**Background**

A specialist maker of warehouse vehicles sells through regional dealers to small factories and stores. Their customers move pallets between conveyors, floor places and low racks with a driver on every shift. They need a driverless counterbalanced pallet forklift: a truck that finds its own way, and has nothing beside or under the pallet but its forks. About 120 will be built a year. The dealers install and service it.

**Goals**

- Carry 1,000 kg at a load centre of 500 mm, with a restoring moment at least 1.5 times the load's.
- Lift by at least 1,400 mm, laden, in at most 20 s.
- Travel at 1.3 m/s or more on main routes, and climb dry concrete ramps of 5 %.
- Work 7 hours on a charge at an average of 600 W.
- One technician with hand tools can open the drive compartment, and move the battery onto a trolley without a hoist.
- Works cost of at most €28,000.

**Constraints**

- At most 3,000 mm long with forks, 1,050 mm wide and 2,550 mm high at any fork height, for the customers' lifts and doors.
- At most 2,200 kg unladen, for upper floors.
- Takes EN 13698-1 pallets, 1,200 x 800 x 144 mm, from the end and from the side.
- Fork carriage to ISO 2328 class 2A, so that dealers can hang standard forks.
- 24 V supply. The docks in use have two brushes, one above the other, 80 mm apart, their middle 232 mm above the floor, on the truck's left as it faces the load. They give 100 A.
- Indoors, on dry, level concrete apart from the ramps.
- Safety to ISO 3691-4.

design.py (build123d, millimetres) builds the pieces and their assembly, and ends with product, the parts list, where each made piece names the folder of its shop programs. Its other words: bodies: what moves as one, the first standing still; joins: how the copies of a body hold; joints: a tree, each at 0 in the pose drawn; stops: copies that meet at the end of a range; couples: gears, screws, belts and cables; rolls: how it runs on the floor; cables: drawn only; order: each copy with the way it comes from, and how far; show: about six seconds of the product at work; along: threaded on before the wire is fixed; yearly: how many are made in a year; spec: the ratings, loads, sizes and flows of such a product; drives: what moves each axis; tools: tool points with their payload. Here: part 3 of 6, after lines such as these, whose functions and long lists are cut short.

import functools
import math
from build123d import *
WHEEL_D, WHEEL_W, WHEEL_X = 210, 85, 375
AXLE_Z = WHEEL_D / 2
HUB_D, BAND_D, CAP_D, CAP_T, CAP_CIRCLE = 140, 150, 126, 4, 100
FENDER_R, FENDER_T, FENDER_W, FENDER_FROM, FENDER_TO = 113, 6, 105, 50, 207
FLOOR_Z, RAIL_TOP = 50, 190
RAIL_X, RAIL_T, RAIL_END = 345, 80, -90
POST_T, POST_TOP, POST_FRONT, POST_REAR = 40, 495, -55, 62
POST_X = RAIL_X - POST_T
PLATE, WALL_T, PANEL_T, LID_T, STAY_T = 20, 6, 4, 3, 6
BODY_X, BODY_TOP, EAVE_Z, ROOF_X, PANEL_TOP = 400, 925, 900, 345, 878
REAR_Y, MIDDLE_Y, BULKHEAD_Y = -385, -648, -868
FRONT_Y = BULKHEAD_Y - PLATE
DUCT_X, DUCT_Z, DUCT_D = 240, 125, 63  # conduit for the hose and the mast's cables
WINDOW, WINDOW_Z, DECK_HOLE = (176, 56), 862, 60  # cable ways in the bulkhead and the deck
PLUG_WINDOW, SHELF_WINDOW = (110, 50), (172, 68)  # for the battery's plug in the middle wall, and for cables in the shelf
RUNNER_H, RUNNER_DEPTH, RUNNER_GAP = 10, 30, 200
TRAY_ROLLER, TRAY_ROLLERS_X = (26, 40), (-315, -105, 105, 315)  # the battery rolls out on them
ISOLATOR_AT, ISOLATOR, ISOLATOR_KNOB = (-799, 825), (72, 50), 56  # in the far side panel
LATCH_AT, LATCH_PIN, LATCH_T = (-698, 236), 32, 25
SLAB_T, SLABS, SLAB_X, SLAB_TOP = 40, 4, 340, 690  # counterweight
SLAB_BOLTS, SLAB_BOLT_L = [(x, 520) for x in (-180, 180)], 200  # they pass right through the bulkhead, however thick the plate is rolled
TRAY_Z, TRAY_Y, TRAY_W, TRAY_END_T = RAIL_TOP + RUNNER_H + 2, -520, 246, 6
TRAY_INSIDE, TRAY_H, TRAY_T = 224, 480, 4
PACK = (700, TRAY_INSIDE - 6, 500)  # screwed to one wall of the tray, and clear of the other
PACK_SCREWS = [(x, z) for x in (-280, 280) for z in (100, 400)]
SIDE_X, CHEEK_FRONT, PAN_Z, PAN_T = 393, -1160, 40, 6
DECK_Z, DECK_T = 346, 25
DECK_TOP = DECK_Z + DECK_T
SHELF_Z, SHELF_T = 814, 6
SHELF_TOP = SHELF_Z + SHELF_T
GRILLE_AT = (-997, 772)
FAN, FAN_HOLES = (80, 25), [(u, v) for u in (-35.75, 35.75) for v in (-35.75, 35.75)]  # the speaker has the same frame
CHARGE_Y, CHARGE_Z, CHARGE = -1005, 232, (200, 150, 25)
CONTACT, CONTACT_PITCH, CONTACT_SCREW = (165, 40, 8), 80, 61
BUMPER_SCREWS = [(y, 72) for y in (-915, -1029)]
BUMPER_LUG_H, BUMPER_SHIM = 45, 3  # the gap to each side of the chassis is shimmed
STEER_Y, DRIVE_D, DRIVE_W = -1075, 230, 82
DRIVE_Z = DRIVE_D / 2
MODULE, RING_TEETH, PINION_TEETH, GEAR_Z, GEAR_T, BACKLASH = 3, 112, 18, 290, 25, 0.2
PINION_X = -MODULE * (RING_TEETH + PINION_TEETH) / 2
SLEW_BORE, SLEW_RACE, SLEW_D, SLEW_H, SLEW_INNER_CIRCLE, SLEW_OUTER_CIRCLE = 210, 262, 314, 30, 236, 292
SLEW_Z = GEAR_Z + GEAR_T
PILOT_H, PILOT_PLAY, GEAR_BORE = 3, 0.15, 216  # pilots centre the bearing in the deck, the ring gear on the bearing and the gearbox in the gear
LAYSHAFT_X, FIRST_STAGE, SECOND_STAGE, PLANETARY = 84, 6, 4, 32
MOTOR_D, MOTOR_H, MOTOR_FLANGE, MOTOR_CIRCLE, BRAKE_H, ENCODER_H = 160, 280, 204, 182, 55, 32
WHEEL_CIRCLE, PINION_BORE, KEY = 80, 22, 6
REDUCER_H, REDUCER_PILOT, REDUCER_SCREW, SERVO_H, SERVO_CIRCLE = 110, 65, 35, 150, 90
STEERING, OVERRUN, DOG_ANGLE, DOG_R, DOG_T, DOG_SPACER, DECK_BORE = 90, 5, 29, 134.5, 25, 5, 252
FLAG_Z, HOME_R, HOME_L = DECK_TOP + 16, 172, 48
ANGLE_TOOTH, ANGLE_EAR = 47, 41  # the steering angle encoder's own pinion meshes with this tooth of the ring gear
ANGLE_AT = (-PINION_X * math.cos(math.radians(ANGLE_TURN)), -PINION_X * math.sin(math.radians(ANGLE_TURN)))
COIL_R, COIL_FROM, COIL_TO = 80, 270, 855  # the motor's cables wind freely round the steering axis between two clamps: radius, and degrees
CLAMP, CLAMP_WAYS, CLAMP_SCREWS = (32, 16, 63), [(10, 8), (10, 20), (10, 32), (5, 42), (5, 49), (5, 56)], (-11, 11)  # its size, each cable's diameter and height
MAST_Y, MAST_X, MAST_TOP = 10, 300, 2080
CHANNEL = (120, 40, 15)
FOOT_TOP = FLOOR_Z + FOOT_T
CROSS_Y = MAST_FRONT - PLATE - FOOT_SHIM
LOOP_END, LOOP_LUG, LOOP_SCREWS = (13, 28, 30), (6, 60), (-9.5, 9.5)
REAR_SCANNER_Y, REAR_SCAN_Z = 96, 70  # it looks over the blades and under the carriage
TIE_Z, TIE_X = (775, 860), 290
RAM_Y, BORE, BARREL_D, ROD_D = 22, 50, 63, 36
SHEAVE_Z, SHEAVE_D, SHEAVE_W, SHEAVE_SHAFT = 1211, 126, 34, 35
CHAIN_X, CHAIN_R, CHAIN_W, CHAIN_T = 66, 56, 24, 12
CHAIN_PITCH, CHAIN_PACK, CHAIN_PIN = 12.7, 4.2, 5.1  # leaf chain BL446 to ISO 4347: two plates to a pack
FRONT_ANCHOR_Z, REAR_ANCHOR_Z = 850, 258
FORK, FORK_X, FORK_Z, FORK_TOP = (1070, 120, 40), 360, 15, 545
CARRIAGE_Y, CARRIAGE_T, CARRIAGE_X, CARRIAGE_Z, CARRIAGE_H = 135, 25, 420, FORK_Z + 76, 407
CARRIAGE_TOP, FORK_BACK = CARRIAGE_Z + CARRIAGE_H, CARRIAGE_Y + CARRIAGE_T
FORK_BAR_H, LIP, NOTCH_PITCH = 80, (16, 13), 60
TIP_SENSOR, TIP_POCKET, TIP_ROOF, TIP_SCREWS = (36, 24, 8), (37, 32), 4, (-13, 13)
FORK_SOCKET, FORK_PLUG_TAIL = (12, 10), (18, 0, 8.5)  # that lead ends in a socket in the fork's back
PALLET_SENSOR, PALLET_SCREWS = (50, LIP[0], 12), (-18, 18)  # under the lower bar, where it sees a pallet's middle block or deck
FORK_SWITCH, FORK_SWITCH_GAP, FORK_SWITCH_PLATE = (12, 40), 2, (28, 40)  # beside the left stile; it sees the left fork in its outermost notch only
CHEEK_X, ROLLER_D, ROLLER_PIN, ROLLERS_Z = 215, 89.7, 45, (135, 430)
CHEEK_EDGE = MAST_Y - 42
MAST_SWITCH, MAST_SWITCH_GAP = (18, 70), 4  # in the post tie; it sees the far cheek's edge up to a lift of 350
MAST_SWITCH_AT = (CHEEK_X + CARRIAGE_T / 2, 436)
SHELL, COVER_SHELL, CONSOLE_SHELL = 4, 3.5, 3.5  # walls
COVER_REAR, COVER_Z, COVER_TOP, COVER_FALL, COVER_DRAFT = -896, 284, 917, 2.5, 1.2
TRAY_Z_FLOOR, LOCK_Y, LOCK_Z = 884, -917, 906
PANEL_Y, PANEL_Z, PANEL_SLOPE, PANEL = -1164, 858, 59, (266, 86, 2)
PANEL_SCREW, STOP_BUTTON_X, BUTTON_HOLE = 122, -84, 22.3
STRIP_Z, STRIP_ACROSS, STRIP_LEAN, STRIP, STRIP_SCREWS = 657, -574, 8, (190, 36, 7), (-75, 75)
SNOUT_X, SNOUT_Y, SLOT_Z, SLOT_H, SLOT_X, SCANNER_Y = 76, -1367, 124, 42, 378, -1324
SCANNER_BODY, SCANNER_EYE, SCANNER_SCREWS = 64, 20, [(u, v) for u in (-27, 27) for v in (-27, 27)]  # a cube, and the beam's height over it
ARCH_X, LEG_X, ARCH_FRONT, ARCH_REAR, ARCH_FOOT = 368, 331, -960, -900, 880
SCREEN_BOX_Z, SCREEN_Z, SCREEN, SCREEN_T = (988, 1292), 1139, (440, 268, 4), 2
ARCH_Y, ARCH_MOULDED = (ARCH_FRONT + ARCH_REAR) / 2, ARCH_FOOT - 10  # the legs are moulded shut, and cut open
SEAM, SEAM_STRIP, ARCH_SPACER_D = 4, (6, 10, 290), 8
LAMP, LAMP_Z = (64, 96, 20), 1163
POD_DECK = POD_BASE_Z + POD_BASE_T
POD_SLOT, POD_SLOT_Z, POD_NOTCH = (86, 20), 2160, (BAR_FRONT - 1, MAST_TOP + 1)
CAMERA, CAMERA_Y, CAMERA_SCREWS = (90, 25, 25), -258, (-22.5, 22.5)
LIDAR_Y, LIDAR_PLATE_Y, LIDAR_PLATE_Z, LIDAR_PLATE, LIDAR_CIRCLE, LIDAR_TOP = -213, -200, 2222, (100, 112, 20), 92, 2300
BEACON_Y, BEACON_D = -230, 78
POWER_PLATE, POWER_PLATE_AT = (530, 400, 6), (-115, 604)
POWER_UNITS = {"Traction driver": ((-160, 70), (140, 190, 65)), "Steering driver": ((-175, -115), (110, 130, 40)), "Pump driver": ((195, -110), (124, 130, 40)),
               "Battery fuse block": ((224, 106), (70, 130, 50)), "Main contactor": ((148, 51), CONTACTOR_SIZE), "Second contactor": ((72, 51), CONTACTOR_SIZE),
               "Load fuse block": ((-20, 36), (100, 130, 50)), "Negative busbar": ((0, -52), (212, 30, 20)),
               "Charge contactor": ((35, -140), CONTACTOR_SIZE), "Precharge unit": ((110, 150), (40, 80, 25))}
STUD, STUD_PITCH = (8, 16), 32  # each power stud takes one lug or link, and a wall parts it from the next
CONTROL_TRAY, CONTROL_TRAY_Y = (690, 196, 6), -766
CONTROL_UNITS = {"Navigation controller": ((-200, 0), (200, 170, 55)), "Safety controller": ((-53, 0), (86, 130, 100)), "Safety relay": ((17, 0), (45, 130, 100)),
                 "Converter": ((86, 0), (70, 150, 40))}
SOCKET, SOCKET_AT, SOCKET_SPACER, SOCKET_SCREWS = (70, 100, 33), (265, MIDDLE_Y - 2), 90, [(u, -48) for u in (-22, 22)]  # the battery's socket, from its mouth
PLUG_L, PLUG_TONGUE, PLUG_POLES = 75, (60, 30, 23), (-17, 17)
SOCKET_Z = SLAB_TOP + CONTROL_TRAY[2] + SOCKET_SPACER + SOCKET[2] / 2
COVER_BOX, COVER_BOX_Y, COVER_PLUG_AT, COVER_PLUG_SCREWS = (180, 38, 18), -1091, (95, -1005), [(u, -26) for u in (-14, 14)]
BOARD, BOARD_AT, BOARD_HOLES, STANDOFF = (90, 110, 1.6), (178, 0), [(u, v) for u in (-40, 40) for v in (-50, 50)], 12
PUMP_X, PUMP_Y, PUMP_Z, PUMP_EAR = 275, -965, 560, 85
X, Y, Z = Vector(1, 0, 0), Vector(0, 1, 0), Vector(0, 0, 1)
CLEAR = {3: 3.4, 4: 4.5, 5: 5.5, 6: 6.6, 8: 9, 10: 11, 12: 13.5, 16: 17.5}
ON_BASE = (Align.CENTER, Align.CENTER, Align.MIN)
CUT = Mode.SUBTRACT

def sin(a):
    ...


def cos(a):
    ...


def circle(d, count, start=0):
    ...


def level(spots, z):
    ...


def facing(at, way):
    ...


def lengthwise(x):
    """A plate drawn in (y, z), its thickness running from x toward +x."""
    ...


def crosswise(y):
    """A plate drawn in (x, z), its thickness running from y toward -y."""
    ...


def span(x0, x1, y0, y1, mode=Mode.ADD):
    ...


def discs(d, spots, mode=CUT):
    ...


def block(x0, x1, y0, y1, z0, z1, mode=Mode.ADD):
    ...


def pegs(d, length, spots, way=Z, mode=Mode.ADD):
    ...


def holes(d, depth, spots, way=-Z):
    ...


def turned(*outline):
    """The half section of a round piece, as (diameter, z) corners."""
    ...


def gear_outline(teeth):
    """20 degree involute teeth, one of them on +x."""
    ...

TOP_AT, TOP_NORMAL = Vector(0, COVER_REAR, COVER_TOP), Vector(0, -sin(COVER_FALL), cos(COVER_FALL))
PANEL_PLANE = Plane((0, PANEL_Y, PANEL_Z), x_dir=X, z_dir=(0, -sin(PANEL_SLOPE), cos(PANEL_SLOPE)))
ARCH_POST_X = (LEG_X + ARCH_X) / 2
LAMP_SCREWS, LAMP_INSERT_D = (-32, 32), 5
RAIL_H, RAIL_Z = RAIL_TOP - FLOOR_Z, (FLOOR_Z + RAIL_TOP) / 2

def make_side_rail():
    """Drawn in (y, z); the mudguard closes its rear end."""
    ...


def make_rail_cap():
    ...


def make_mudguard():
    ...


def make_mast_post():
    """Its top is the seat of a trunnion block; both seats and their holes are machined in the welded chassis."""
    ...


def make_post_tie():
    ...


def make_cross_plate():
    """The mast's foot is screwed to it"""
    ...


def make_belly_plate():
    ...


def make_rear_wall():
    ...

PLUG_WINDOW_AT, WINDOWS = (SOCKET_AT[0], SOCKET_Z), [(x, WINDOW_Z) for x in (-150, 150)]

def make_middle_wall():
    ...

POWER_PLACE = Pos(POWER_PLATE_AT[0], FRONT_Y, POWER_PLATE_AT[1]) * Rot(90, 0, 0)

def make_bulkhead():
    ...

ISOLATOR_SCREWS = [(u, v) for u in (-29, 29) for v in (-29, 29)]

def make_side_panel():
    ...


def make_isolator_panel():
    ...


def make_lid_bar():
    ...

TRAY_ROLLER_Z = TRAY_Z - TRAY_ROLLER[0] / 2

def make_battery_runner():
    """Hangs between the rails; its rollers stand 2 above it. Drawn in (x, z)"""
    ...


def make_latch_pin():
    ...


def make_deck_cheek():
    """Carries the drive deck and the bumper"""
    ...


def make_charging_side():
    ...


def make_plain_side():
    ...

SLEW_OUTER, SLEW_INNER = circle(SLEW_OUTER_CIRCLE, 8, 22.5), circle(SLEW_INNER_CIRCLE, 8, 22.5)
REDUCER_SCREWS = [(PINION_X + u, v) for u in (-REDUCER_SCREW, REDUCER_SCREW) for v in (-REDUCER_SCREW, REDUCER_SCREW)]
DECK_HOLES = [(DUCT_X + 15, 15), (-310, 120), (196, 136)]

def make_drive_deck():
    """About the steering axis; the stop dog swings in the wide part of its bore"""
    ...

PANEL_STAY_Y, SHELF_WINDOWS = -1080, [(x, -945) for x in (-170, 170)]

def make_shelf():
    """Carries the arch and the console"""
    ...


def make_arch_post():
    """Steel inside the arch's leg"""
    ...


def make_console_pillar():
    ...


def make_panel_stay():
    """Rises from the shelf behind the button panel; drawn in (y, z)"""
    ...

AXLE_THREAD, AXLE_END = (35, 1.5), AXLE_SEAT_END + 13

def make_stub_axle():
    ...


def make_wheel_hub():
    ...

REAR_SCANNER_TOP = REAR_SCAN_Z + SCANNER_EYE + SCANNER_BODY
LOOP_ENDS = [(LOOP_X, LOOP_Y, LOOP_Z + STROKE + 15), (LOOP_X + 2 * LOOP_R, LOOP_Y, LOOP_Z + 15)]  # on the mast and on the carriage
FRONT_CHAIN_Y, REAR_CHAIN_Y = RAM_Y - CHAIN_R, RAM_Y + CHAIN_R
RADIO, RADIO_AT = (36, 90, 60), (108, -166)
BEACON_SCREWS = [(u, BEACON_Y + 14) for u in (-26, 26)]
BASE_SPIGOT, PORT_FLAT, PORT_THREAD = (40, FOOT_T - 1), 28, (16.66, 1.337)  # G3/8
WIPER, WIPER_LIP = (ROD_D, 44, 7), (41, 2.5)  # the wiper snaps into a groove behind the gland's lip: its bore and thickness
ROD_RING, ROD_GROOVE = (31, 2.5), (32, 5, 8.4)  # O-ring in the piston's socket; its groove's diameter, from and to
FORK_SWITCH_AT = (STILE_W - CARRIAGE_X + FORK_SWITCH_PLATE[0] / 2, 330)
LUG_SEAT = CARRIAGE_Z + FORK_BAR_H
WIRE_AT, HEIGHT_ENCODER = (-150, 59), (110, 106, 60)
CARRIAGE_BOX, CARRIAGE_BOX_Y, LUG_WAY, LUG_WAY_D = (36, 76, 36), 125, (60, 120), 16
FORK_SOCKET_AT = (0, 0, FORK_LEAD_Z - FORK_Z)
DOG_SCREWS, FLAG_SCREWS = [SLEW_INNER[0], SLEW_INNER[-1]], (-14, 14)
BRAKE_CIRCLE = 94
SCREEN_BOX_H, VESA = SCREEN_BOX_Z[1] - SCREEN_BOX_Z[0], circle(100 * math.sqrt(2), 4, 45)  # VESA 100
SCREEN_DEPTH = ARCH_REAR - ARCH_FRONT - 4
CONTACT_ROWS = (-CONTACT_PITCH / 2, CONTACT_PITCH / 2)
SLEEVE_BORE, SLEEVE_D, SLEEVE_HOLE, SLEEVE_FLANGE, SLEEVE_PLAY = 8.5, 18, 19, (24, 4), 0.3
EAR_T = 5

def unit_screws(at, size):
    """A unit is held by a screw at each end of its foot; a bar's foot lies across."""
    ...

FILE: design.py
def make_output_board():
    with BuildPart() as board:
        with BuildSketch():
            Rectangle(*BOARD[:2])
            discs(3.2, BOARD_HOLES)
        extrude(amount=BOARD[2])
    return board.part


# Standard parts

def hex_socket(flats, top, depth):
    with BuildSketch(Plane.XY.offset(top - depth)) as socket:
        RegularPolygon(flats / 2, 6, major_radius=False)
    extrude(socket.sketch, depth, mode=CUT)


def shank(d, length):
    return [(0, -length), (d - 1.2, -length), (d, 0.6 - length)]


@functools.cache
def cap_screw(d, length):
    head = {3: 5.5, 4: 7, 5: 8.5, 6: 10, 8: 13, 10: 16, 12: 18, 16: 24}[d]
    with BuildPart() as screw:
        revolve(turned(*shank(d, length), (d, 0), (head, 0), (head, 0.9 * d), (head - 0.2 * d, d), (0, d)))
        hex_socket(0.8 * d, d, 0.55 * d)
    return screw.part


@functools.cache
def button_screw(d, length):
    head, high = {4: 7.6, 5: 9.5, 6: 10.5, 8: 14, 10: 17.5}[d], 0.55 * d
    with BuildPart() as screw:
        revolve(turned(*shank(d, length), (d, 0), (head, 0), (head, 0.15 * high), (0.8 * head, 0.62 * high), (0.48 * head, high), (0, high)))
        hex_socket(0.6 * d, high, 0.6 * high)
    return screw.part


@functools.cache
def sunk_screw(d, length):
    with BuildPart() as screw:
        revolve(turned(*shank(d, length), (d, -0.62 * d), (2.24 * d, 0), (0, 0)))
        hex_socket(0.62 * d, 0, 0.44 * d)
    return screw.part


@functools.cache
def set_screw(d, length):
    with BuildPart() as screw:
        revolve(turned(*shank(d, length), (d, 0), (0, 0)))
        hex_socket(d / 2, 0, 0.7 * d)
    return screw.part


@functools.cache
def dowel(d, length):
    with BuildPart() as pin:
        revolve(turned((0, 0), (0.8 * d, 0), (d, 0.1 * d), (d, length - 0.1 * d), (0.8 * d, length), (0, length)))
    return pin.part


@functools.cache
def clinch_stud(d, length):
    with BuildPart() as part:
        revolve(turned((0, 0), (d, 0), (d, length - 0.5), (d - 1, length), (0, length)))
    return part.part


@functools.cache
def nut(d, flats, high):
    with BuildPart() as part:
        with BuildSketch():
            RegularPolygon(flats / 2, 6, major_radius=False)
            Circle(d / 2, mode=CUT)
        extrude(amount=high)
    return part.part


def make_slab_bolt():
    with BuildPart() as bolt:
        with BuildSketch():
            RegularPolygon(12, 6, major_radius=False)
        extrude(amount=10)
        revolve(turned(*shank(16, SLAB_BOLT_L), (16, 0), (0, 0)))
    return bolt.part


def make_lamp_insert():
    with BuildPart() as insert:
        revolve(turned((4, -SHELL), (LAMP_INSERT_D, -SHELL), (LAMP_INSERT_D, 0), (4, 0)))
    return insert.part


@functools.cache
def ring(bore, outside, high):
    with BuildPart() as part:
        revolve(turned((bore, 0), (outside, 0), (outside, high), (bore, high)))
    return part.part


def make_axle_nut():
    with BuildPart() as part:
        add(ring(AXLE_THREAD[0], 52, 11))
        with PolarLocations(26, 4):
            Box(4, 5, 11, align=ON_BASE, mode=CUT)
    return part.part


def make_rod_ring():
    """Stretched onto its groove."""
    with BuildPart() as part:
        Torus((ROD_GROOVE[0] + ROD_RING[1]) / 2, ROD_RING[1] / 2)
    return part.part


def make_rod_wiper():
    bore, outside, high = WIPER
    foot = high - WIPER_LIP[1] - 0.1
    with BuildPart() as wiper:
        revolve(turned((bore, 0), (outside, 0), (outside, foot), (WIPER_LIP[0] - 1, foot), (bore + 1, high), (bore, high)))
    return wiper.part


def split_ring(bore, outside, high, gap):
    with BuildPart() as part:
        add(ring(bore, outside, high))
        block(0, outside, -gap / 2, gap / 2, 0, high, CUT)
    return part.part


@functools.cache
def bearing_ring(size, outer):
    """One ring of a sealed ball bearing; the seals and balls go with the outer one."""
    bore, outside, wide = size
    land, lip = bore + 0.3 * (outside - bore), outside - 0.28 * (outside - bore)
    with BuildPart() as part:
        if outer:
            revolve(turned((land + 0.1, 1), (lip, 1), (lip, 0), (outside - 2, 0), (outside, 1), (outside, wide - 1), (outside - 2, wide), (lip, wide), (lip, wide - 1), (land + 0.1, wide - 1)))
        else:
            revolve(turned((bore, 1), (bore + 2, 0), (land, 0), (land, wide), (bore + 2, wide), (bore, wide - 1)))
    return part.part


def grommet(hole, wall):
    """It lines a hole in a wall that lies from z = 0 to wall."""
    with BuildPart() as part:
        revolve(turned((hole - 3, -1.5), (hole + 3, -1.5), (hole + 3, 0), (hole, 0), (hole, wall), (hole + 2, wall), (hole + 1, wall + 1.5), (hole - 3, wall + 1.5)))
    return part.part


def edge_trim(size, wall):
    """It lines a slot in a wall that lies from z = 0 to wall."""
    with BuildPart() as trim:
        for grow, z, high, mode in ((3, -1.5, 1.5, Mode.ADD), (0, 0, wall, Mode.ADD), (2, wall, 1.5, Mode.ADD), (-3, -1.5, wall + 3, CUT)):
            with BuildSketch(Plane.XY.offset(z)):
                SlotOverall(size[0] + grow, size[1] + grow)
            extrude(amount=high, mode=mode)
    return trim.part


def make_seam_strip():
    """At its free thickness."""
    with BuildPart() as strip:
        Box(*SEAM_STRIP)
    return strip.part


def make_cable_clamp():
    """Its layers are squeezed onto the cables by the two screws; they are drawn as one"""
    with BuildPart() as clamp:
        Box(*CLAMP, align=ON_BASE)
        for d, z in CLAMP_WAYS:
            holes(d, CLAMP[1], [(0, CLAMP[1] / 2, z)], -Y)
        holes(CLEAR[5], CLAMP[2], [(u, 0, CLAMP[2]) for u in CLAMP_SCREWS])
    return clamp.part


def make_energy_chain_end():
    w, d, h = LOOP_END
    with BuildPart() as end:
        Box(w, d, h, align=ON_BASE)
        holes(8, h, [(0, 0, h)])
        holes(CLEAR[4], w, [(w / 2, v, h / 2) for v in LOOP_SCREWS], -X)
    return end.part


LUG_T, LUG_BARREL, SPRING_WASHER = 2.5, (16, 0, -22), (8.4, 18, 2)


def make_cable_lug():
    with BuildPart() as lug:
        with BuildSketch():
            with Locations((6.5, 0)):
                SlotOverall(31, 18)
            discs(8.4, [(0, 0)])
        extrude(amount=-LUG_T)
        pegs(11, -LUG_BARREL[2], [LUG_BARREL])
    return lug.part


SPLIT_PIN_AT = CHAIN_W + 2.5


def make_anchor_pin():
    """Along z from under its head."""
    d = CHAIN_PIN - 0.04
    with BuildPart() as pin:
        revolve(turned((0, -2), (8, -2), (8, 0), (d, 0), (d, SPLIT_PIN_AT + 2.5), (d - 1, SPLIT_PIN_AT + 3), (0, SPLIT_PIN_AT + 3)))
        holes(1.7, 8, [(4, 0, SPLIT_PIN_AT)], -X)
    return pin.part


def make_split_pin():
    with BuildPart() as pin:
        pegs(1.5, 7, [(0, 0, -3.5)])
        with Locations((0, 0, 4.6)):
            Torus(1.3, 0.5, rotation=(0, 90, 0))
        for s in (-1, 1):
            pegs(1, 3, [(0, 0, -3.1)], Vector(0, s, -0.6))
    return pin.part


def make_key():
    with BuildPart() as key:
        block(PINION_BORE / 2 - 3.5, PINION_BORE / 2 + 2.5, -KEY / 2, KEY / 2, 2, 22)
    return key.part


# Bought units of the wheels and the lift

# The tread is cast round a rib of its band
TYRE_SEAT = [(BAND_D, WHEEL_W), (BAND_D, WHEEL_W - 25), (BAND_D + 12, WHEEL_W - 25), (BAND_D + 12, 25), (BAND_D, 25), (BAND_D, 0)]


def make_tyre_band():
    with BuildPart() as band:
        revolve(turned((HUB_D, 0), (HUB_D, WHEEL_W), *TYRE_SEAT))
    return band.part


def make_load_tyre():
    with BuildPart() as tyre:
        revolve(turned((WHEEL_D, 0), (WHEEL_D, WHEEL_W), *TYRE_SEAT))
        fillet(tyre.edges().filter_by(GeomType.CIRCLE).group_by(SortBy.RADIUS)[-1], 7)
    return tyre.part


ROLLER_X = MAST_X - CHANNEL[2] - CHEEK_X


def make_roller_pin():
    """Pin and side roller of a combined mast roller, from the cheek's inner face."""
    d = ROLLER_PIN
    with BuildPart() as pin:
        revolve(turned((0, 0), (d - 2, 0), (d, 1), (d, CARRIAGE_T), (60, CARRIAGE_T), (60, ROLLER_X - 3), (26, ROLLER_X - 3), (20, ROLLER_X - 0.4), (0, ROLLER_X - 0.4)))
    return pin.part


def make_roller_ring():
    with BuildPart() as roller:
        revolve(turned((60.1, ROLLER_X - 28), (ROLLER_D - 4, ROLLER_X - 28), (ROLLER_D, ROLLER_X - 26), (ROLLER_D, ROLLER_X - 5), (ROLLER_D - 4, ROLLER_X - 3), (60.1, ROLLER_X - 3)))
    return roller.part


def make_tray_roller_stud():
    """From the runner's face."""
    wide = TRAY_ROLLER[1]
    with BuildPart() as stud:
        revolve(turned(*shank(10, PLATE - 2), (10, 0), (18, 0), (18, wide + 1), (0, wide + 1)))
        hex_socket(5, wide + 1, 5)
    return stud.part


def make_chain_end():
    """The chain's last two links, about the anchor's pin."""
    with BuildPart() as link:
        for x, z, t in ((-1.5 * CHAIN_PACK, 0.5, CHAIN_PACK), (0.5 * CHAIN_PACK, 0.5, CHAIN_PACK), (-CHAIN_W / 2, 1.5, CHAIN_W)):
            with BuildSketch(Plane.YZ.offset(x)):
                with Locations((0, z * CHAIN_PITCH)):
                    SlotCenterToCenter(CHAIN_PITCH, CHAIN_T - (0.2 if z < 1 else 0), rotation=90)
            extrude(amount=t)
        holes(CHAIN_PIN + 0.05, CHAIN_W, [(CHAIN_W / 2, 0, 0)], -X)
    return link.part


def fitting(thread, screwed, flats, length):
    with BuildPart() as body:
        with BuildSketch():
            RegularPolygon(flats / 2, 6, major_radius=False)
        extrude(amount=length)
        pegs(thread, screwed, [(0, 0, 0)], -Z)
        holes(thread / 2, length + screwed, [(0, 0, length)])
    return body.part


def make_burst_valve():
    return fitting(PORT_THREAD[0], 12, 22, 90)


def make_breather():
    return fitting(8, 5, 11, 7)


def make_wire_eye():
    with BuildPart() as eye:
        revolve(turned((0, -10), (6, -10), (6, 0), (12, 0), (12, 4), (7, 12), (0, 12)))
    return eye.part


PUMP_FLANGE, PUMP_TIES = 124, [(u, v) for u in (-52, 52) for v in (-52, 52)]
VALVE_COIL, VALVES = (32, 55), [(11, -62, 35), (45, -62, 35)]  # the proportional lowering valve and the holding valve
GAUGE_PORT, GAUGE_THREAD, GAUGE_L = (-48, -62, 30), (13.16, 1.337), 50  # G1/4, on the cylinder's side of the holding valve


def make_pressure_sensor():
    with BuildPart() as sensor:
        revolve(turned((0, -12), (GAUGE_THREAD[0], -12), (GAUGE_THREAD[0], 0), (18, 0), (18, GAUGE_L - 12), (12, GAUGE_L - 12), (12, GAUGE_L), (0, GAUGE_L)))
        with BuildSketch():
            RegularPolygon(9.5, 6, major_radius=False)
        extrude(amount=8)
    return sensor.part


def make_pump_block():
    """Manifold with gear pump, check, relief, holding and proportional lowering valves; about the motor's axis."""
    back = FRONT_Y - PUMP_Y
    with BuildPart() as manifold:
        block(-62, 62, -62, back, 0, 70)
        block(-PUMP_EAR - 13, PUMP_EAR + 13, back - 12, back, 10, 60)
        holes(CLEAR[10], 12, [(u, back, 35) for u in (-PUMP_EAR, PUMP_EAR)], -Y)
        pegs(*VALVE_COIL, VALVES, -Y)
        pegs(24, 45, [(-20, -62, 35)], -Y)
        pegs(24, 30, [(-20, -95, 40)], -Z)
        holes(6, 16, level(PUMP_TIES, 70))
        holes(GAUGE_THREAD[0], 14, [GAUGE_PORT], Y)
        pegs(114, 10, [(0, 0, 0)], -Z)
    return manifold.part


def make_pump_motor():
    with BuildPart() as motor:
        revolve(turned((0, 0), (114, 0), (114, 150), (100, 165), (0, 165)))
        with BuildSketch():
            RectangleRounded(PUMP_FLANGE, PUMP_FLANGE, 8)
            discs(CLEAR[6], PUMP_TIES)
        extrude(amount=8)
        block(-28, 28, -92, -50, 70, 135)
        pegs(10, 14, [(u, -92, 115) for u in (-14, 14)], -Y)
    return motor.part


def make_tank_clamp():
    with BuildPart() as clamp:
        add(ring(120, 121.6, 9))
        block(-12, 12, -69, -60.2, 0, 9)
    return clamp.part


def make_oil_tank():
    """Holds 3.5 l, of which the ram takes 1.5; the cap is filler and breather."""
    with BuildPart() as tank:
        block(-60, 108, -78, 73, -170, -10)
        fillet(tank.edges(), 10)
        pegs(120, 10, [(0, 0, -10)])
        pegs(34, 28, [(84, -50, -10)])
        with BuildSketch(Plane.XY.offset(-165)):
            with Locations((24, -2.5)):
                RectangleRounded(162, 145, 10)
        extrude(amount=150, mode=CUT)
        holes(114, 17, [(0, 0, 0)])
    return tank.part


# Bought units of the drive, about the steering axis

CASE_Z, FLANGE_X, WHEEL_WEB = DRIVE_D + 8, DRIVE_W / 2, 12
MOTOR_SCREWS = circle(MOTOR_CIRCLE, 4, 45)
WHEEL_SCREWS = circle(WHEEL_CIRCLE, 5)
DRIVE_AXLE = Pos(0, 0, DRIVE_Z) * Rot(0, 90, 0)
MOTOR_TOP = GEAR_Z + MOTOR_H
FLAG_X = MOTOR_D / 2 + 4


def make_gearbox_case():
    with BuildPart() as case:
        pegs(SLEW_RACE, GEAR_Z - CASE_Z, [(0, 0, CASE_Z)])
        pegs(158, GEAR_Z - CASE_Z, [(LAYSHAFT_X, 0, CASE_Z)])
        revolve(Pos(0, 0, GEAR_Z) * turned((MOTOR_FLANGE + 2, 0), (GEAR_BORE - PILOT_PLAY, 0), (GEAR_BORE - PILOT_PLAY, PILOT_H), (GEAR_BORE - 2, PILOT_H + 1), (MOTOR_FLANGE + 2, PILOT_H + 1)))
        with BuildSketch(Plane.YZ.offset(FLANGE_X + 15)):
            discs(148, [(0, DRIVE_Z)], Mode.ADD)
            span(-52, 52, DRIVE_Z, CASE_Z)
        extrude(amount=82)
        holes(147, 24, [(LAYSHAFT_X, 0, CASE_Z + 30)])
        holes(28, GEAR_Z - CASE_Z - 6, [(0, 0, GEAR_Z)])
        holes(110.1, 5, [(0, 0, GEAR_Z)])
        holes(28.1, 70, [(LAYSHAFT_X, 0, CASE_Z + 10)])
        holes(136, 58, [(FLANGE_X + 23, 0, DRIVE_Z)], X)
        holes(40, 30, [(LAYSHAFT_X, 0, DRIVE_Z + 70)])
        holes(45.1, 90, [(FLANGE_X + 15 - 14, 0, DRIVE_Z)], X)
        holes(8, 18, level([*SLEW_INNER, *MOTOR_SCREWS], GEAR_Z))
    return case.part


def make_gearbox_input():
    with BuildPart() as pinion:
        revolve(turned((0, CASE_Z + 7), (23, CASE_Z + 7), (23, CASE_Z + 30), (27.9, CASE_Z + 30), (27.9, GEAR_Z - 6), (18, GEAR_Z - 6), (18, GEAR_Z - 22), (0, GEAR_Z - 22)))
    return pinion.part


def make_gearbox_layshaft():
    with BuildPart() as shaft:
        revolve(turned((0, DRIVE_Z + 45), (24, DRIVE_Z + 45), (34, DRIVE_Z + 65), (28, DRIVE_Z + 65), (28, CASE_Z + 8), (143, CASE_Z + 8), (143, CASE_Z + 28), (0, CASE_Z + 28)))
    return shaft.part


def make_gearbox_output():
    """Along z, which is the truck's x: wheel flange, shaft and crown wheel."""
    with BuildPart() as shaft:
        revolve(turned((0, FLANGE_X - 10), (49.9, FLANGE_X - 10), (49.9, FLANGE_X), (110, FLANGE_X), (110, FLANGE_X + 14), (45, FLANGE_X + 14), (45, 100), (88, 100), (90, 97),
                       (130, 102), (130, 116), (45, 116), (45, 130), (0, 130)))
        holes(12, 14, level(WHEEL_SCREWS, FLANGE_X + 14))
    return shaft.part


def make_drive_hub():
    with BuildPart() as hub:
        revolve(turned((50, FLANGE_X - WHEEL_WEB), (150, FLANGE_X - WHEEL_WEB), (160, -FLANGE_X), (180, -FLANGE_X), (180, FLANGE_X), (50, FLANGE_X)))
        holes(CLEAR[12], WHEEL_WEB, level(WHEEL_SCREWS, FLANGE_X))
    return hub.part

def make_drive_tyre():
    with BuildPart() as tyre:
        revolve(turned((180, -FLANGE_X), (DRIVE_D - 10, -FLANGE_X), (DRIVE_D, 6 - FLANGE_X), (DRIVE_D, FLANGE_X - 6), (DRIVE_D - 10, FLANGE_X), (180, FLANGE_X)))
    return tyre.part


MOTOR_STUDS = [(-100, v, MOTOR_TOP - 20) for v in (-26, 0, 26)]


def make_traction_stator():
    with BuildPart() as motor:
        revolve(turned((25.1, GEAR_Z - 4), (110, GEAR_Z - 4), (110, GEAR_Z), (MOTOR_FLANGE, GEAR_Z), (MOTOR_FLANGE, GEAR_Z + 12), (MOTOR_D, GEAR_Z + 12), (MOTOR_D, MOTOR_TOP - 4),
                       (MOTOR_D - 8, MOTOR_TOP), (25.1, MOTOR_TOP), (25.1, MOTOR_TOP - 30), (91, MOTOR_TOP - 30), (91, GEAR_Z + 30), (25.1, GEAR_Z + 30)))
        holes(CLEAR[8], 12, level(MOTOR_SCREWS, GEAR_Z + 12))
        block(70, FLAG_X, -24, 24, FLAG_Z + 24, FLAG_Z + 60)
        holes(6, 12, [(FLAG_X, v, FLAG_Z + 42) for v in FLAG_SCREWS], -X)
        block(-112, -65, -40, 40, MOTOR_TOP - 70, MOTOR_TOP - 20)
        pegs(10, 16, MOTOR_STUDS)
    return motor.part


def make_traction_rotor():
    top = MOTOR_TOP + BRAKE_H + ENCODER_H + 20
    with BuildPart() as rotor:
        revolve(turned((0, GEAR_Z - 22), (18, GEAR_Z - 22), (18, GEAR_Z - 5), (25, GEAR_Z - 5), (25, GEAR_Z + 60), (90, GEAR_Z + 60), (90, MOTOR_TOP - 60), (25, MOTOR_TOP - 60),
                       (25, MOTOR_TOP + 12), (100, MOTOR_TOP + 12), (100, MOTOR_TOP + 20), (12, MOTOR_TOP + 20), (12, top), (0, top)))
    return rotor.part


def make_traction_brake():
    with BuildPart() as brake:
        revolve(turned((40, 0), (130, 0), (130, BRAKE_H - 3), (124, BRAKE_H), (14, BRAKE_H), (14, 20.3), (104, 20.3), (104, 11.7), (40, 11.7)))
        holes(5, 12, level(circle(BRAKE_CIRCLE, 2, COIL_FROM + 90), BRAKE_H))
    return brake.part


def make_traction_encoder():
    return ring(12.1, 58, ENCODER_H)


def make_speed_encoder():
    """Keyed to the motor's shaft over the driver's own encoder; only the safety controller reads it."""
    with BuildPart() as encoder:
        revolve(turned((12.1, 0), (58, 0), (58, ENCODER_H), (0, ENCODER_H), (0, 22), (12.1, 22)))
    return encoder.part


def make_angle_encoder():
    """Its pilot sits in the deck as the reducer's does."""
    d, top = REDUCER_PILOT - PILOT_PLAY, DECK_TOP + ENCODER_H
    with BuildPart() as encoder:
        revolve(turned((0, DECK_Z), (d - 2, DECK_Z), (d, DECK_Z + 1), (d, DECK_TOP), (72, DECK_TOP), (72, DECK_TOP + EAR_T), (58, DECK_TOP + EAR_T), (58, top),
                       (14, top), (14, top + 10), (0, top + 10)))
        with BuildSketch(Plane.XY.offset(DECK_TOP)):
            SlotCenterToCenter(2 * ANGLE_EAR, 16)
            discs(CLEAR[5], [(u, 0) for u in (-ANGLE_EAR, ANGLE_EAR)])
        extrude(amount=EAR_T)
        holes(12.1, DECK_T + 21, [(0, 0, DECK_Z)], Z)
    return encoder.part


def make_measuring_pinion():
    with BuildPart() as pinion:
        extrude(Plane.XY.offset(GEAR_Z + 8) * gear_outline(PINION_TEETH), 12)
        pegs(12, DECK_TOP - GEAR_Z, [(0, 0, GEAR_Z + 20)])
    return pinion.part


def make_slew_inner():
    with BuildPart() as inner:
        revolve(turned((SLEW_BORE, -PILOT_H), (SLEW_RACE - 1, -PILOT_H), (SLEW_RACE - PILOT_PLAY, 0.5 - PILOT_H), (SLEW_RACE - PILOT_PLAY, SLEW_H), (SLEW_BORE, SLEW_H)))
        holes(CLEAR[8], SLEW_H + PILOT_H, level(SLEW_INNER, SLEW_H))
    return inner.part


def make_slew_outer():
    with BuildPart() as outer:
        revolve(turned((SLEW_RACE + 0.05, 0), (SLEW_D - PILOT_PLAY, 0), (SLEW_D - PILOT_PLAY, SLEW_H - 0.5), (SLEW_D - 1, SLEW_H), (SLEW_RACE + 0.05, SLEW_H)))
        holes(10, SLEW_H, level(SLEW_OUTER, SLEW_H))
    return outer.part


REDUCER_TOP = DECK_TOP + REDUCER_H
SERVO_SCREWS = circle(SERVO_CIRCLE, 4)


def servo_flange(z, t):
    with BuildSketch(Plane.XY.offset(z)) as flange:
        RectangleRounded(80, 80, 6, rotation=45)
    extrude(flange.sketch, t)


def make_reducer_case():
    with BuildPart() as case:
        revolve(turned((0, SLEW_Z + 8), (REDUCER_PILOT - 2, SLEW_Z + 8), (REDUCER_PILOT - PILOT_PLAY, SLEW_Z + 9), (REDUCER_PILOT - PILOT_PLAY, DECK_TOP), (0, DECK_TOP)))
        pegs(80, REDUCER_H, [(0, 0, DECK_TOP)])
        block(-45, 45, -45, 45, DECK_TOP, DECK_TOP + 12)
        servo_flange(REDUCER_TOP - 14, 14)
        holes(30.1, REDUCER_TOP - SLEW_Z, [(0, 0, REDUCER_TOP)])
        holes(62, 60, [(0, 0, DECK_TOP + 75)])
        holes(70.1, 4, [(0, 0, REDUCER_TOP)])
        holes(CLEAR[8], 12, [(x - PINION_X, y, DECK_TOP + 12) for x, y in REDUCER_SCREWS])
        holes(5, 14, level(SERVO_SCREWS, REDUCER_TOP))
    return case.part


def make_reducer_output():
    with BuildPart() as shaft:
        revolve(turned((0, GEAR_Z + 0.5), (PINION_BORE - 1.02, GEAR_Z + 0.5), (PINION_BORE - 0.02, GEAR_Z + 1), (PINION_BORE - 0.02, SLEW_Z), (30, SLEW_Z), (30, DECK_TOP + 16), (60, DECK_TOP + 16), (60, DECK_TOP + 60), (16.4, DECK_TOP + 60),
                       (16.4, DECK_TOP + 30), (0, DECK_TOP + 30)))
        block(PINION_BORE / 2 - 3.5, PINION_BORE, -KEY / 2, KEY / 2, GEAR_Z + 2, GEAR_Z + 22, CUT)
        holes(8, 20, [(0, 0, GEAR_Z + 0.5)], Z)
    return shaft.part


def make_reducer_input():
    with BuildPart() as sun:
        revolve(turned((0, DECK_TOP + 30.5), (16, DECK_TOP + 30.5), (16, DECK_TOP + 60.5), (30, DECK_TOP + 60.5), (30, REDUCER_TOP - 6), (19, REDUCER_TOP - 6), (19, REDUCER_TOP - 32), (0, REDUCER_TOP - 32)))
    return sun.part


def make_steering_stator():
    with BuildPart() as servo:
        servo_flange(0, 10)
        revolve(turned((0, -3), (70, -3), (70, 0), (76, 0), (76, SERVO_H - 30), (66, SERVO_H - 30), (66, SERVO_H), (0, SERVO_H)))
        holes(19.1, SERVO_H - 20, [(0, 0, -3)], Z)
        holes(47, 90, [(0, 0, 15)], Z)
        holes(CLEAR[5], 10, level(SERVO_SCREWS, 10))
        pegs(18, 20, [(v, 0, SERVO_H) for v in (-14, 14)])
    return servo.part


def make_steering_rotor():
    with BuildPart() as rotor:
        revolve(turned((0, -32), (19, -32), (19, 20), (46, 20), (46, 100), (19, 100), (19, SERVO_H - 25), (0, SERVO_H - 25)))
    return rotor.part


def inductive_switch(d, length):
    """Its face lies on z = 0."""
    with BuildPart() as sensor:
        revolve(turned((0, -length), (d, -length), (d, 0), (0, 0)))
    return sensor.part


# Bought electrics

def unit_studs(size, count, end=1):
    return [((k - (count - 1) / 2) * min(STUD_PITCH, (size[0] - 24) / (count - 1)), end * max(size[1] / 2 - 30, 0), size[2]) for k in range(count)]


def stud_row(spots):
    pegs(*STUD, spots)
    with Locations(*[(Vector(a) + Vector(b)) / 2 for a, b in zip(spots, spots[1:])]):
        Box(2, 20, STUD[1], align=ON_BASE)


def unit_plug(size):
    return (0, 32 - size[1] / 2, size[2])


def unit_case(size):
    """A case on a foot with two screw holes."""
    w, length, h = size
    with BuildPart() as unit:
        with BuildSketch():
            RectangleRounded(w, length, 4)
            discs(CLEAR[5], unit_screws((0, 0), size))
        extrude(amount=EAR_T)
        with BuildSketch():
            RectangleRounded(w, length - 34, 4)
        extrude(amount=h)
    return unit.part


def boxed_unit(size, studs=0, fins=0):
    """Power studs at one end of its top, a keyed plug at the other."""
    w, length, h = size
    with BuildPart() as unit:
        add(unit_case(size))
        if studs:
            stud_row(unit_studs(size, studs))
        x, y, z = unit_plug(size)
        block(-0.3 * w, 0.3 * w, y - 7, y + 7, z, z + 10)
        for k in range(fins):
            block((k - fins / 2 + 0.3) * 14, (k - fins / 2 + 0.7) * 14, y + 20, length / 2 - 48, h - 6, h, CUT)
    return unit.part


UNITS = {**POWER_UNITS, **CONTROL_UNITS}
UNIT_STUDS = {"Traction driver": 5, "Steering driver": 2, "Pump driver": 4, "Main contactor": 2, "Second contactor": 2, "Charge contactor": 2, "Negative busbar": 6}
FUSE_WAYS = {"Battery fuse block": 2, "Load fuse block": 3}


def studs_of(name):
    """A fuse block has a stud behind each fuse, and last the one that feeds them all."""
    size = UNITS[name][1]
    if name in FUSE_WAYS:
        return [*unit_studs(size, FUSE_WAYS[name], -1), unit_studs(size, FUSE_WAYS[name])[-1]]
    return unit_studs(size, UNIT_STUDS[name])


def plug_of(name):
    """A fuse block's plug lies behind its blade fuses."""
    size = UNITS[name][1]
    return unit_studs(size, FUSE_WAYS[name])[0] if name in FUSE_WAYS else unit_plug(size)


def make_unit(name):
    size = UNITS[name][1]
    return boxed_unit(size, UNIT_STUDS.get(name, 0), 7 if size[0] > 100 else 0)


def make_fuse_block(name):
    *ways, feed = studs_of(name)
    with BuildPart() as unit:
        add(unit_case(UNITS[name][1]))
        stud_row(ways)
        pegs(*STUD, [feed])
        with Locations(*[(x, 0, z) for x, _, z in ways]):
            Box(20, 30, 8, align=ON_BASE)
        with Locations(plug_of(name)):
            Box(24, 14, 10, align=ON_BASE)
    return unit.part


def make_busbar():
    size = w, length, h = UNITS["Negative busbar"][1]
    with BuildPart() as bar:
        Box(w, length, EAR_T, align=ON_BASE)
        Box(w - 34, length, h, align=ON_BASE)
        holes(CLEAR[5], EAR_T, level(unit_screws((0, 0), size), EAR_T))
        pegs(*STUD, studs_of("Negative busbar"))
    return bar.part


def make_height_encoder():
    w, length, h = HEIGHT_ENCODER
    with BuildPart() as encoder:
        add(boxed_unit(HEIGHT_ENCODER))
        pegs(10, 8, [(MAST_Y - WIRE_AT[1], 0, h)])
    return encoder.part


def make_pallet_sensor():
    """It hangs from z = 0 and looks along +y."""
    w, d, h = PALLET_SENSOR
    with BuildPart() as sensor:
        block(-w / 2, w / 2, -d / 2, d / 2, -h, 0)
        holes(8, 0.5, [(x, d / 2, -h / 2) for x in (-5, 5)], -Y)
        holes(CLEAR[4], h, [(x, 0, 0) for x in PALLET_SCREWS])
    return sensor.part


def make_tip_sensor():
    """From the middle of its back; it looks along +y."""
    w, length, h = TIP_SENSOR
    with BuildPart() as sensor:
        block(-w / 2, w / 2, 0, length, -h / 2, h / 2)
        holes(6, 0.5, [(x, length, 0) for x in (-4, 4)], -Y)
        holes(CLEAR[3], length, [(x, length, 0) for x in TIP_SCREWS], -Y)
    return sensor.part


def make_fork_plug():
    """The socket that screws into the fork's back, and the angled plug on it."""
    d, deep = FORK_SOCKET
    with BuildPart() as plug:
        revolve(turned((0, -deep), (d, -deep), (d, 0), (16, 0), (16, 3), (11, 3), (11, 14), (0, 14)))
        pegs(8, FORK_PLUG_TAIL[0], [FORK_PLUG_TAIL], -X)
    return plug.part


ISOLATOR_STUDS = [(0, v, -ISOLATOR[1] - 12) for v in (-25, 25)]


def make_battery_isolator():
    """From the panel's inner face."""
    w, deep = ISOLATOR
    with BuildPart() as switch:
        with BuildSketch():
            RectangleRounded(w, w, 6)
        extrude(amount=-deep)
        pegs(12, 12, ISOLATOR_STUDS)
        pegs(ISOLATOR_KNOB, 10, [(0, 0, 0)])
        block(-6, 6, -26, 26, 10, 28)
        holes(5, 10, level(ISOLATOR_SCREWS, 0))
    return switch.part


def make_cover_box():
    with BuildPart() as box:
        with BuildSketch():
            RectangleRounded(*COVER_BOX[:2], 4)
        extrude(amount=-COVER_BOX[2])
    return box.part


COVER_PLUG_TAIL = (-70, 0, 16)


def make_cover_plug():
    """The socket on its foot, and the plug in it from -x."""
    with BuildPart() as plug:
        block(-22, 22, -34, 18, 0, EAR_T)
        block(-22, 22, -18, 18, 0, 32)
        pegs(26, 34, [(-22, 0, COVER_PLUG_TAIL[2])], -X)
        pegs(16, 14, [COVER_PLUG_TAIL], X)
        holes(CLEAR[5], EAR_T, level(COVER_PLUG_SCREWS, EAR_T))
    return plug.part


def make_battery_socket():
    """Its mouth lies on y = 0, in the middle wall's window, and looks into the battery's bay."""
    (w, length, h), (x, deep, z) = SOCKET, PLUG_TONGUE
    with BuildPart() as socket:
        block(-w / 2, w / 2, -length, 0, -h / 2, h / 2)
        block(-x / 2, x / 2, -deep, 0, -z / 2, z / 2, CUT)
        holes(CLEAR[6], h, level(SOCKET_SCREWS, h / 2))
    return socket.part


def make_battery_plug():
    """On the battery's own leads. With the lid off it is pulled by its handle and laid on the pack, which then rolls out."""
    (w, _, h), (x, deep, z) = SOCKET, PLUG_TONGUE
    with BuildPart() as plug:
        block(-w / 2, w / 2, 0, PLUG_L, -h / 2, h / 2)
        block(-x / 2, x / 2, -deep, 0, -z / 2 - 0.02, z / 2 + 0.02)
        block(-w / 2, w / 2, PLUG_L - 22, PLUG_L - 8, 0, h / 2 + 38)
        block(6 - w / 2, w / 2 - 6, PLUG_L - 22, PLUG_L - 8, h / 2, h / 2 + 28, CUT)
    return plug.part


PACK_POSTS, PACK_BOOT, PACK_SIGNALS = [(-40, 18, PACK[2]), (80, 63, PACK[2])], (32, 24), (160, 41, PACK[2])  # each post lies under an insulating boot
PACK_THREADS = [(x, -PACK[1] / 2, z - TRAY_T) for x, z in PACK_SCREWS]


def make_battery_pack():
    with BuildPart() as pack:
        Box(*PACK, align=ON_BASE)
        chamfer(pack.edges().filter_by(Axis.X), 6)
        pegs(*PACK_BOOT, PACK_POSTS)
        pegs(18, PACK_BOOT[1], [PACK_SIGNALS])
        holes(8, 14, PACK_THREADS, Y)
    return pack.part


def make_scanner():
    with BuildPart() as scanner:
        with BuildSketch():
            RectangleRounded(SCANNER_BODY, SCANNER_BODY, 5)
            discs(CLEAR[5], SCANNER_SCREWS)
        extrude(amount=SCANNER_BODY)
    return scanner.part


def make_scanner_window():
    with BuildPart() as window:
        revolve(turned((0, 0), (64, 0), (64, 8), (56, 12), (60, 36), (0, 36)))
    return window.part


LIDAR_Z = LIDAR_PLATE_Z + LIDAR_PLATE[2]
LIDAR_EYE = facing((0, 0, LIDAR_TOP - LIDAR_Z - 25), (-sin(12), -cos(12), 0))


def make_lidar():
    h = LIDAR_TOP - LIDAR_Z
    with BuildPart() as lidar:
        revolve(turned((0, 0), (116, 0), (124, 3), (124, 8), (120, 10), (80, 11), (76, 15), (74, h - 5), (64, h), (0, h)))
        holes(CLEAR[4], 12, level(circle(LIDAR_CIRCLE, 3, 90), 12))
        holes(8, 6, level(circle(LIDAR_CIRCLE, 3, 90), 12))
        with Locations(LIDAR_EYE):
            holes(42, 20, [(0, 0, 30)], Z)
    return lidar.part


def make_lidar_window():
    with BuildPart() as window:
        revolve(turned((0, 30), (42, 30), (42, 34), (28, 38), (0, 39)))
    return window.part


def make_camera():
    length, w, depth = CAMERA
    with BuildPart() as camera:
        with BuildSketch():
            SlotOverall(length, w, rotation=90)
        extrude(amount=depth)
        holes(9, 1, [(0, v, depth) for v in (-30, -8, 18, 32)])
        holes(3, 6, [(0, v, 0) for v in CAMERA_SCREWS], Z)
    return camera.part


def make_beacon():
    with BuildPart() as beacon:
        revolve(turned((0, 0), (BEACON_D, 0), (BEACON_D - 6, -42), (BEACON_D - 18, -48), (0, -48)))
        holes(5, 10, [(u, v - BEACON_Y, 0) for u, v in BEACON_SCREWS])
    return beacon.part


def make_side_lamp():
    with BuildPart() as lamp:
        Box(*LAMP, align=ON_BASE)
        fillet([e for e in lamp.edges() if e.center().Z > 1], 6)
        holes(CLEAR[4], LAMP[2], [(0, v, LAMP[2]) for v in LAMP_SCREWS])
        holes(8.5, LAMP[2] - 8, [(0, v, LAMP[2]) for v in LAMP_SCREWS])
    return lamp.part


def make_light_strip():
    with BuildPart() as strip:
        with BuildSketch():
            RectangleRounded(STRIP[1], STRIP[0], 14)
        extrude(amount=STRIP[2])
        chamfer(strip.edges().group_by(Axis.Z)[-1], 3)
        holes(4, 5, [(0, v, 0) for v in STRIP_SCREWS], Z)
        with Locations(*[(0, s * v, STRIP[2]) for s in (-1, 1) for v in (22, 44, 66)]):
            Box(18, 16, 2)
        holes(6, 3, [(0, s * (STRIP[0] / 2 - 9), STRIP[2]) for s in (-1, 1)])
    return strip.part


def make_touchscreen():
    w, h, t = SCREEN
    with BuildPart() as screen:
        with BuildSketch():
            RectangleRounded(w, h, 5)
        extrude(amount=t)
        block(-w / 2 + 22, w / 2 - 22, -h / 2 + 20, h / 2 - 20, t - 0.6, t, CUT)
        with BuildSketch():
            RectangleRounded(w - 20, h - 20, 3)
        extrude(amount=-SCREEN_DEPTH)
        holes(4, 10, level(VESA, -SCREEN_DEPTH), Z)
    return screen.part


BUTTON_BODY = 36


def panel_switch(*head):
    """A 22 mm panel switch; head is its half section above the panel."""
    with BuildPart() as switch:
        revolve(turned((0, -BUTTON_BODY), (20, -BUTTON_BODY), (20, -16), (22, -16), (22, 0), *head))
    return switch.part


def make_push_button():
    return panel_switch((29, 0), (29, 8), (27, 10), (23, 10), (23, 12), (0, 12))


def make_selector():
    with BuildPart() as selector:
        add(make_push_button())
        block(-3.5, 3.5, -11, 11, 12, 26)
    return selector.part


def make_key_switch():
    with BuildPart() as switch:
        add(panel_switch((29, 0), (29, 10), (22, 12), (22, 18), (0, 18)))
        block(-1, 1, -5, 5, 12, 18, CUT)
    return switch.part


def make_stop_button():
    return panel_switch((30, 0), (30, 14), (24, 14), (24, 22), (52, 26), (52, 38), (44, 43), (0, 45))


def make_shoulder_stop():
    return panel_switch((30, 0), (30, 8), (36, 10), (36, 19), (30, 22), (0, 23))


def fan_frame(bore):
    with BuildSketch() as frame:
        RectangleRounded(FAN[0], FAN[0], 4)
        discs(bore, [(0, 0)])
        discs(CLEAR[4], FAN_HOLES)
    return frame.sketch


def make_speaker():
    with BuildPart() as speaker:
        extrude(fan_frame(70), 3)
        revolve(turned((66, 0), (76, 0), (76, 6), (44, 22), (44, 34), (0, 34), (0, 16), (24, 16)))
    return speaker.part


def make_fan():
    with BuildPart() as fan:
        with BuildSketch():
            add(fan_frame(76))
            Circle(15)
            with PolarLocations(26.5, 7):
                Rectangle(27, 6, rotation=20)
        extrude(amount=FAN[1])
    return fan.part


# Places

SIDES = (-1, 1)
STEER, STEER_PINION = Pos(0, STEER_Y, 0), Pos(PINION_X, STEER_Y, 0)
PINION_TURN = STEER_PINION * Rot(0, 0, 180 / PINION_TEETH)
ANGLE_PLACE = STEER * Pos(*ANGLE_AT)
MAST_SWITCH_PLACE = facing((MAST_SWITCH_AT[0], CHEEK_EDGE - MAST_SWITCH_GAP, MAST_SWITCH_AT[1]), Y)
PANEL_PLACE, PANEL_FACE = PANEL_PLANE.location, PANEL_PLANE.offset(PANEL[2]).location
CHARGE_PLACE = Plane((-SIDE_X - PANEL_T, CHARGE_Y, CHARGE_Z), x_dir=-Y, z_dir=-X).location
CHARGE_LUGS = [CHARGE_PLACE * Pos(-CONTACT_SCREW, v, -SLEEVE_FLANGE[1] - SLEEVE_PLAY) for v in CONTACT_ROWS]
CONTROL_PLACE = Pos(0, CONTROL_TRAY_Y, SLAB_TOP)
BATTERY = Pos(0, TRAY_Y, TRAY_Z)
TOUCH_PLACE = Pos(0, 0, SCREEN_Z) * crosswise(ARCH_FRONT)
CAMERA_PLACE = Pos(0, 0, POD_SLOT_Z) * crosswise(CAMERA_Y)
LIDAR_PLACE = Pos(0, LIDAR_Y, LIDAR_Z)
ANCHORS = [(s * CHAIN_X, y, z) for y, z in ((FRONT_CHAIN_Y, FRONT_ANCHOR_Z), (REAR_CHAIN_Y, REAR_ANCHOR_Z)) for s in SIDES]
ANCHOR_SEATS = [TIE_Z[0], TIE_Z[0], LUG_SEAT, LUG_SEAT]
ROLLERS = [facing((s * CHEEK_X, MAST_Y, z), s * X) for s in SIDES for z in ROLLERS_Z]
OVER = Rot(180, 0, 0)
ENCODER_PLACE = Pos(WIRE_AT[0], MAST_Y, FOOT_TOP) * Rot(0, 0, -90)
BOX_PLACE = Pos(0, CARRIAGE_BOX_Y, LUG_SEAT + CARRIAGE_T) * Rot(0, 0, 90)
SENSOR_PLACE = Pos(0, FORK_BACK - LIP[0] / 2, CARRIAGE_Z)
FORK_SWITCH_PLACE = facing((FORK_SWITCH_AT[0], FORK_BACK - FORK_SWITCH_GAP, FORK_SWITCH_AT[1]), Y)
FORKS = [Pos(s * FORK_X, FORK_BACK, FORK_Z) for s in SIDES]
FORK_PLUGS = [place * Plane(FORK_SOCKET_AT, x_dir=-s * X, z_dir=-Y).location for s, place in zip(SIDES, FORKS)]
FORK_STOPS = [Plane((s * CARRIAGE_X, FORK_BACK - CARRIAGE_T / 2, CARRIAGE_TOP), x_dir=s * Y, z_dir=s * X).location for s in SIDES]
SCANNERS = [Pos(0, SCANNER_Y, PAN_Z), Pos(0, REAR_SCANNER_Y, REAR_SCANNER_TOP) * OVER]
LOOP_PLACES = [Pos(*LOOP_ENDS[0]) * Rot(0, 0, 180), Pos(*LOOP_ENDS[1])]
CLAMP_ARM = STEER * Pos(0, 0, MOTOR_TOP + BRAKE_H) * Rot(0, 0, COIL_FROM)
CLAMPS = [CLAMP_ARM * Pos(COIL_R, 0, STAY_T), STEER * Rot(0, 0, COIL_TO) * Pos(COIL_R, 0, SHELF_Z - CLAMP[2])]
TRAY_ROLLERS = [Plane((x, TRAY_Y + s * RUNNER_GAP / 2, TRAY_ROLLER_Z), x_dir=Z, z_dir=-s * Y).location for s in SIDES for x in TRAY_ROLLERS_X]
PACK_PLACE = BATTERY * Pos(0, (PACK[1] - TRAY_INSIDE) / 2, TRAY_T)
SOCKET_PLACE = Pos(*SOCKET_AT, SOCKET_Z)
ISOLATOR_PLACE = Pos(0, *ISOLATOR_AT) * lengthwise(BODY_X - PANEL_T)
GAUGE_PLACE = Pos(PUMP_X, PUMP_Y, PUMP_Z) * facing(GAUGE_PORT, -Y)
COVER_BOX_PLACE = Plane(TOP_AT, x_dir=X, z_dir=TOP_NORMAL).location * Pos(0, COVER_BOX_Y - COVER_REAR, -COVER_SHELL - CONSOLE_SHELL - 0.1)
COVER_PLUG_PLACE = Pos(*COVER_PLUG_AT, SHELF_TOP)
BUMPER_LUG_X = SIDE_X + PANEL_T + BUMPER_SHIM
BUMPER_SEATS = [facing((s * (BUMPER_LUG_X + PAN_T), y, z), s * X) for s in SIDES for y, z in BUMPER_SCREWS]
RADIO_PLACE = Pos(*RADIO_AT, POD_DECK) * Rot(0, 0, 90)
SPEAKER_PLACE, FAN_PLACE = [Plane((s * SIDE_X, *GRILLE_AT), x_dir=Y, z_dir=-s * X).location for s in SIDES]
DOG_Z = SLEW_Z + SLEW_H + DOG_SPACER


def pair(x, t):
    """A plate of thickness t on each side, its inner face at x."""
    return [lengthwise(-x - t), lengthwise(x)]


def weights(z):
    """The one on the -x side is turned over."""
    return [Pos(0, 0, z) * Rot(0, 180, 0), Pos(0, 0, z)]


def wheel(side, z=0):
    return Plane((side * (WHEEL_X + z), 0, AXLE_Z), x_dir=side * Y, z_dir=side * X).location


def sheave(side, z=0):
    return facing((side * (CHAIN_X + z), RAM_Y, SHEAVE_Z), side * X)


def lamp(side):
    return Plane((side * ARCH_X, ARCH_Y, LAMP_Z), x_dir=side * Y, z_dir=side * X).location


def unit_place(name):
    if name in POWER_UNITS:
        return POWER_PLACE * Pos(*POWER_UNITS[name][0], POWER_PLATE[2])
    return CONTROL_PLACE * Pos(*CONTROL_UNITS[name][0], CONTROL_TRAY[2])


LINKS = [unit_place(name) * Pos(studs_of(name)[0]) for name in ("Battery fuse block", "Main contactor", "Second contactor")]


def ears(place, size):
    return [place * Pos(u, v, EAR_T) for u, v in unit_screws((0, 0), size)]


def copies(piece, places):
    return [place * piece for place in places]


def spread(place, spots, z=0):
    return [place * Pos(u, v, z) for u, v in spots]


if __name__ == "__main__":
    push_button = make_push_button()
    assembly = Compound(children=[
        Pos(0, 0, FLOOR_Z) * make_belly_plate(),  # Belly plate-1
        *copies(make_side_rail(), pair(RAIL_X, RAIL_T)),  # Side rail
        *copies(make_rail_cap(), spread(crosswise(FRONT_Y + WALL_T), [(s * (RAIL_X + RAIL_T / 2), RAIL_Z) for s in SIDES])),  # Rail cap
        *copies(make_mast_post(), pair(POST_X, POST_T)),  # Mast post
        *copies(make_mudguard(), [Pos(0, 0, AXLE_Z) * p for p in pair(RAIL_X, FENDER_W)]),  # Mudguard
        crosswise(POST_FRONT) * make_post_tie(),  # Post tie-1
        crosswise(CROSS_Y) * make_cross_plate(),  # Cross plate-1
        crosswise(REAR_Y) * make_rear_wall(),  # Rear wall-1
        crosswise(MIDDLE_Y) * make_middle_wall(),  # Middle wall-1
        crosswise(BULKHEAD_Y) * make_bulkhead(),  # Bulkhead-1
        lengthwise(-BODY_X) * make_side_panel(),  # Side panel-1
        lengthwise(BODY_X - PANEL_T) * make_isolator_panel(),  # Isolator panel-1
        Pos(0, MIDDLE_Y + 20, BODY_TOP - LID_T) * make_lid_bar(),  # Lid bar-1
        *copies(make_battery_runner(), [crosswise(TRAY_Y + y) for y in (-RUNNER_GAP / 2, RUNNER_GAP / 2 + PLATE)]),  # Battery runner
        *copies(make_tray_roller_stud(), TRAY_ROLLERS),  # Battery roller stud
        *copies(ring(18.1, *TRAY_ROLLER), [p * Pos(0, 0, 0.6) for p in TRAY_ROLLERS]),  # Battery roller
        *copies(make_latch_pin(), [facing((s * (BODY_X - 12), *LATCH_AT), s * X) for s in SIDES]),  # Latch pin
        *copies(make_deck_cheek(), pair(SIDE_X - PLATE, PLATE)),  # Deck cheek
        lengthwise(-SIDE_X - PANEL_T) * make_charging_side(),  # Charging side-1
        lengthwise(SIDE_X) * make_plain_side(),  # Plain side-1
        Pos(0, STEER_Y, DECK_Z) * make_drive_deck(),  # Drive deck-1
        Pos(0, 0, SHELF_Z) * make_shelf(),  # Shelf-1
        *copies(make_arch_post(), [Pos(s * ARCH_POST_X, ARCH_Y, SHELF_TOP) * Rot(0, 0, 90 - 90 * s) for s in SIDES]),  # Arch post
        Pos(0, LOCK_Y, SHELF_TOP) * make_console_pillar(),  # Console pillar-1
        *copies(make_panel_stay(), [lengthwise(s * PANEL_SCREW) for s in SIDES]),  # Panel stay
        *copies(make_stub_axle(), [wheel(s, RAIL_X - WHEEL_X) for s in SIDES]),  # Stub axle
        facing((DUCT_X, FRONT_Y, DUCT_Z), Y) * ring(DUCT_D - 4, DUCT_D, REAR_Y - FRONT_Y),  # Conduit-1
        *copies(edge_trim(WINDOW, PLATE), spread(crosswise(BULKHEAD_Y), WINDOWS)),  # Bulkhead edge trim
        crosswise(MIDDLE_Y) * Pos(*PLUG_WINDOW_AT) * edge_trim(PLUG_WINDOW, WALL_T),  # Battery edge trim-1
        *copies(edge_trim(SHELF_WINDOW, SHELF_T), [p * OVER for p in spread(Pos(), SHELF_WINDOWS, SHELF_TOP)]),  # Shelf edge trim
        *copies(grommet(DECK_HOLE, DECK_T), [p * OVER for p in spread(STEER, DECK_HOLES, DECK_TOP)]),  # Deck grommet

        *copies(make_wheel_hub(), [wheel(s) for s in SIDES]),  # Wheel hub
        *copies(make_load_tyre(), [wheel(s) for s in SIDES]),  # Load tyre
        *copies(make_tyre_band(), [wheel(s) for s in SIDES]),  # Tyre band
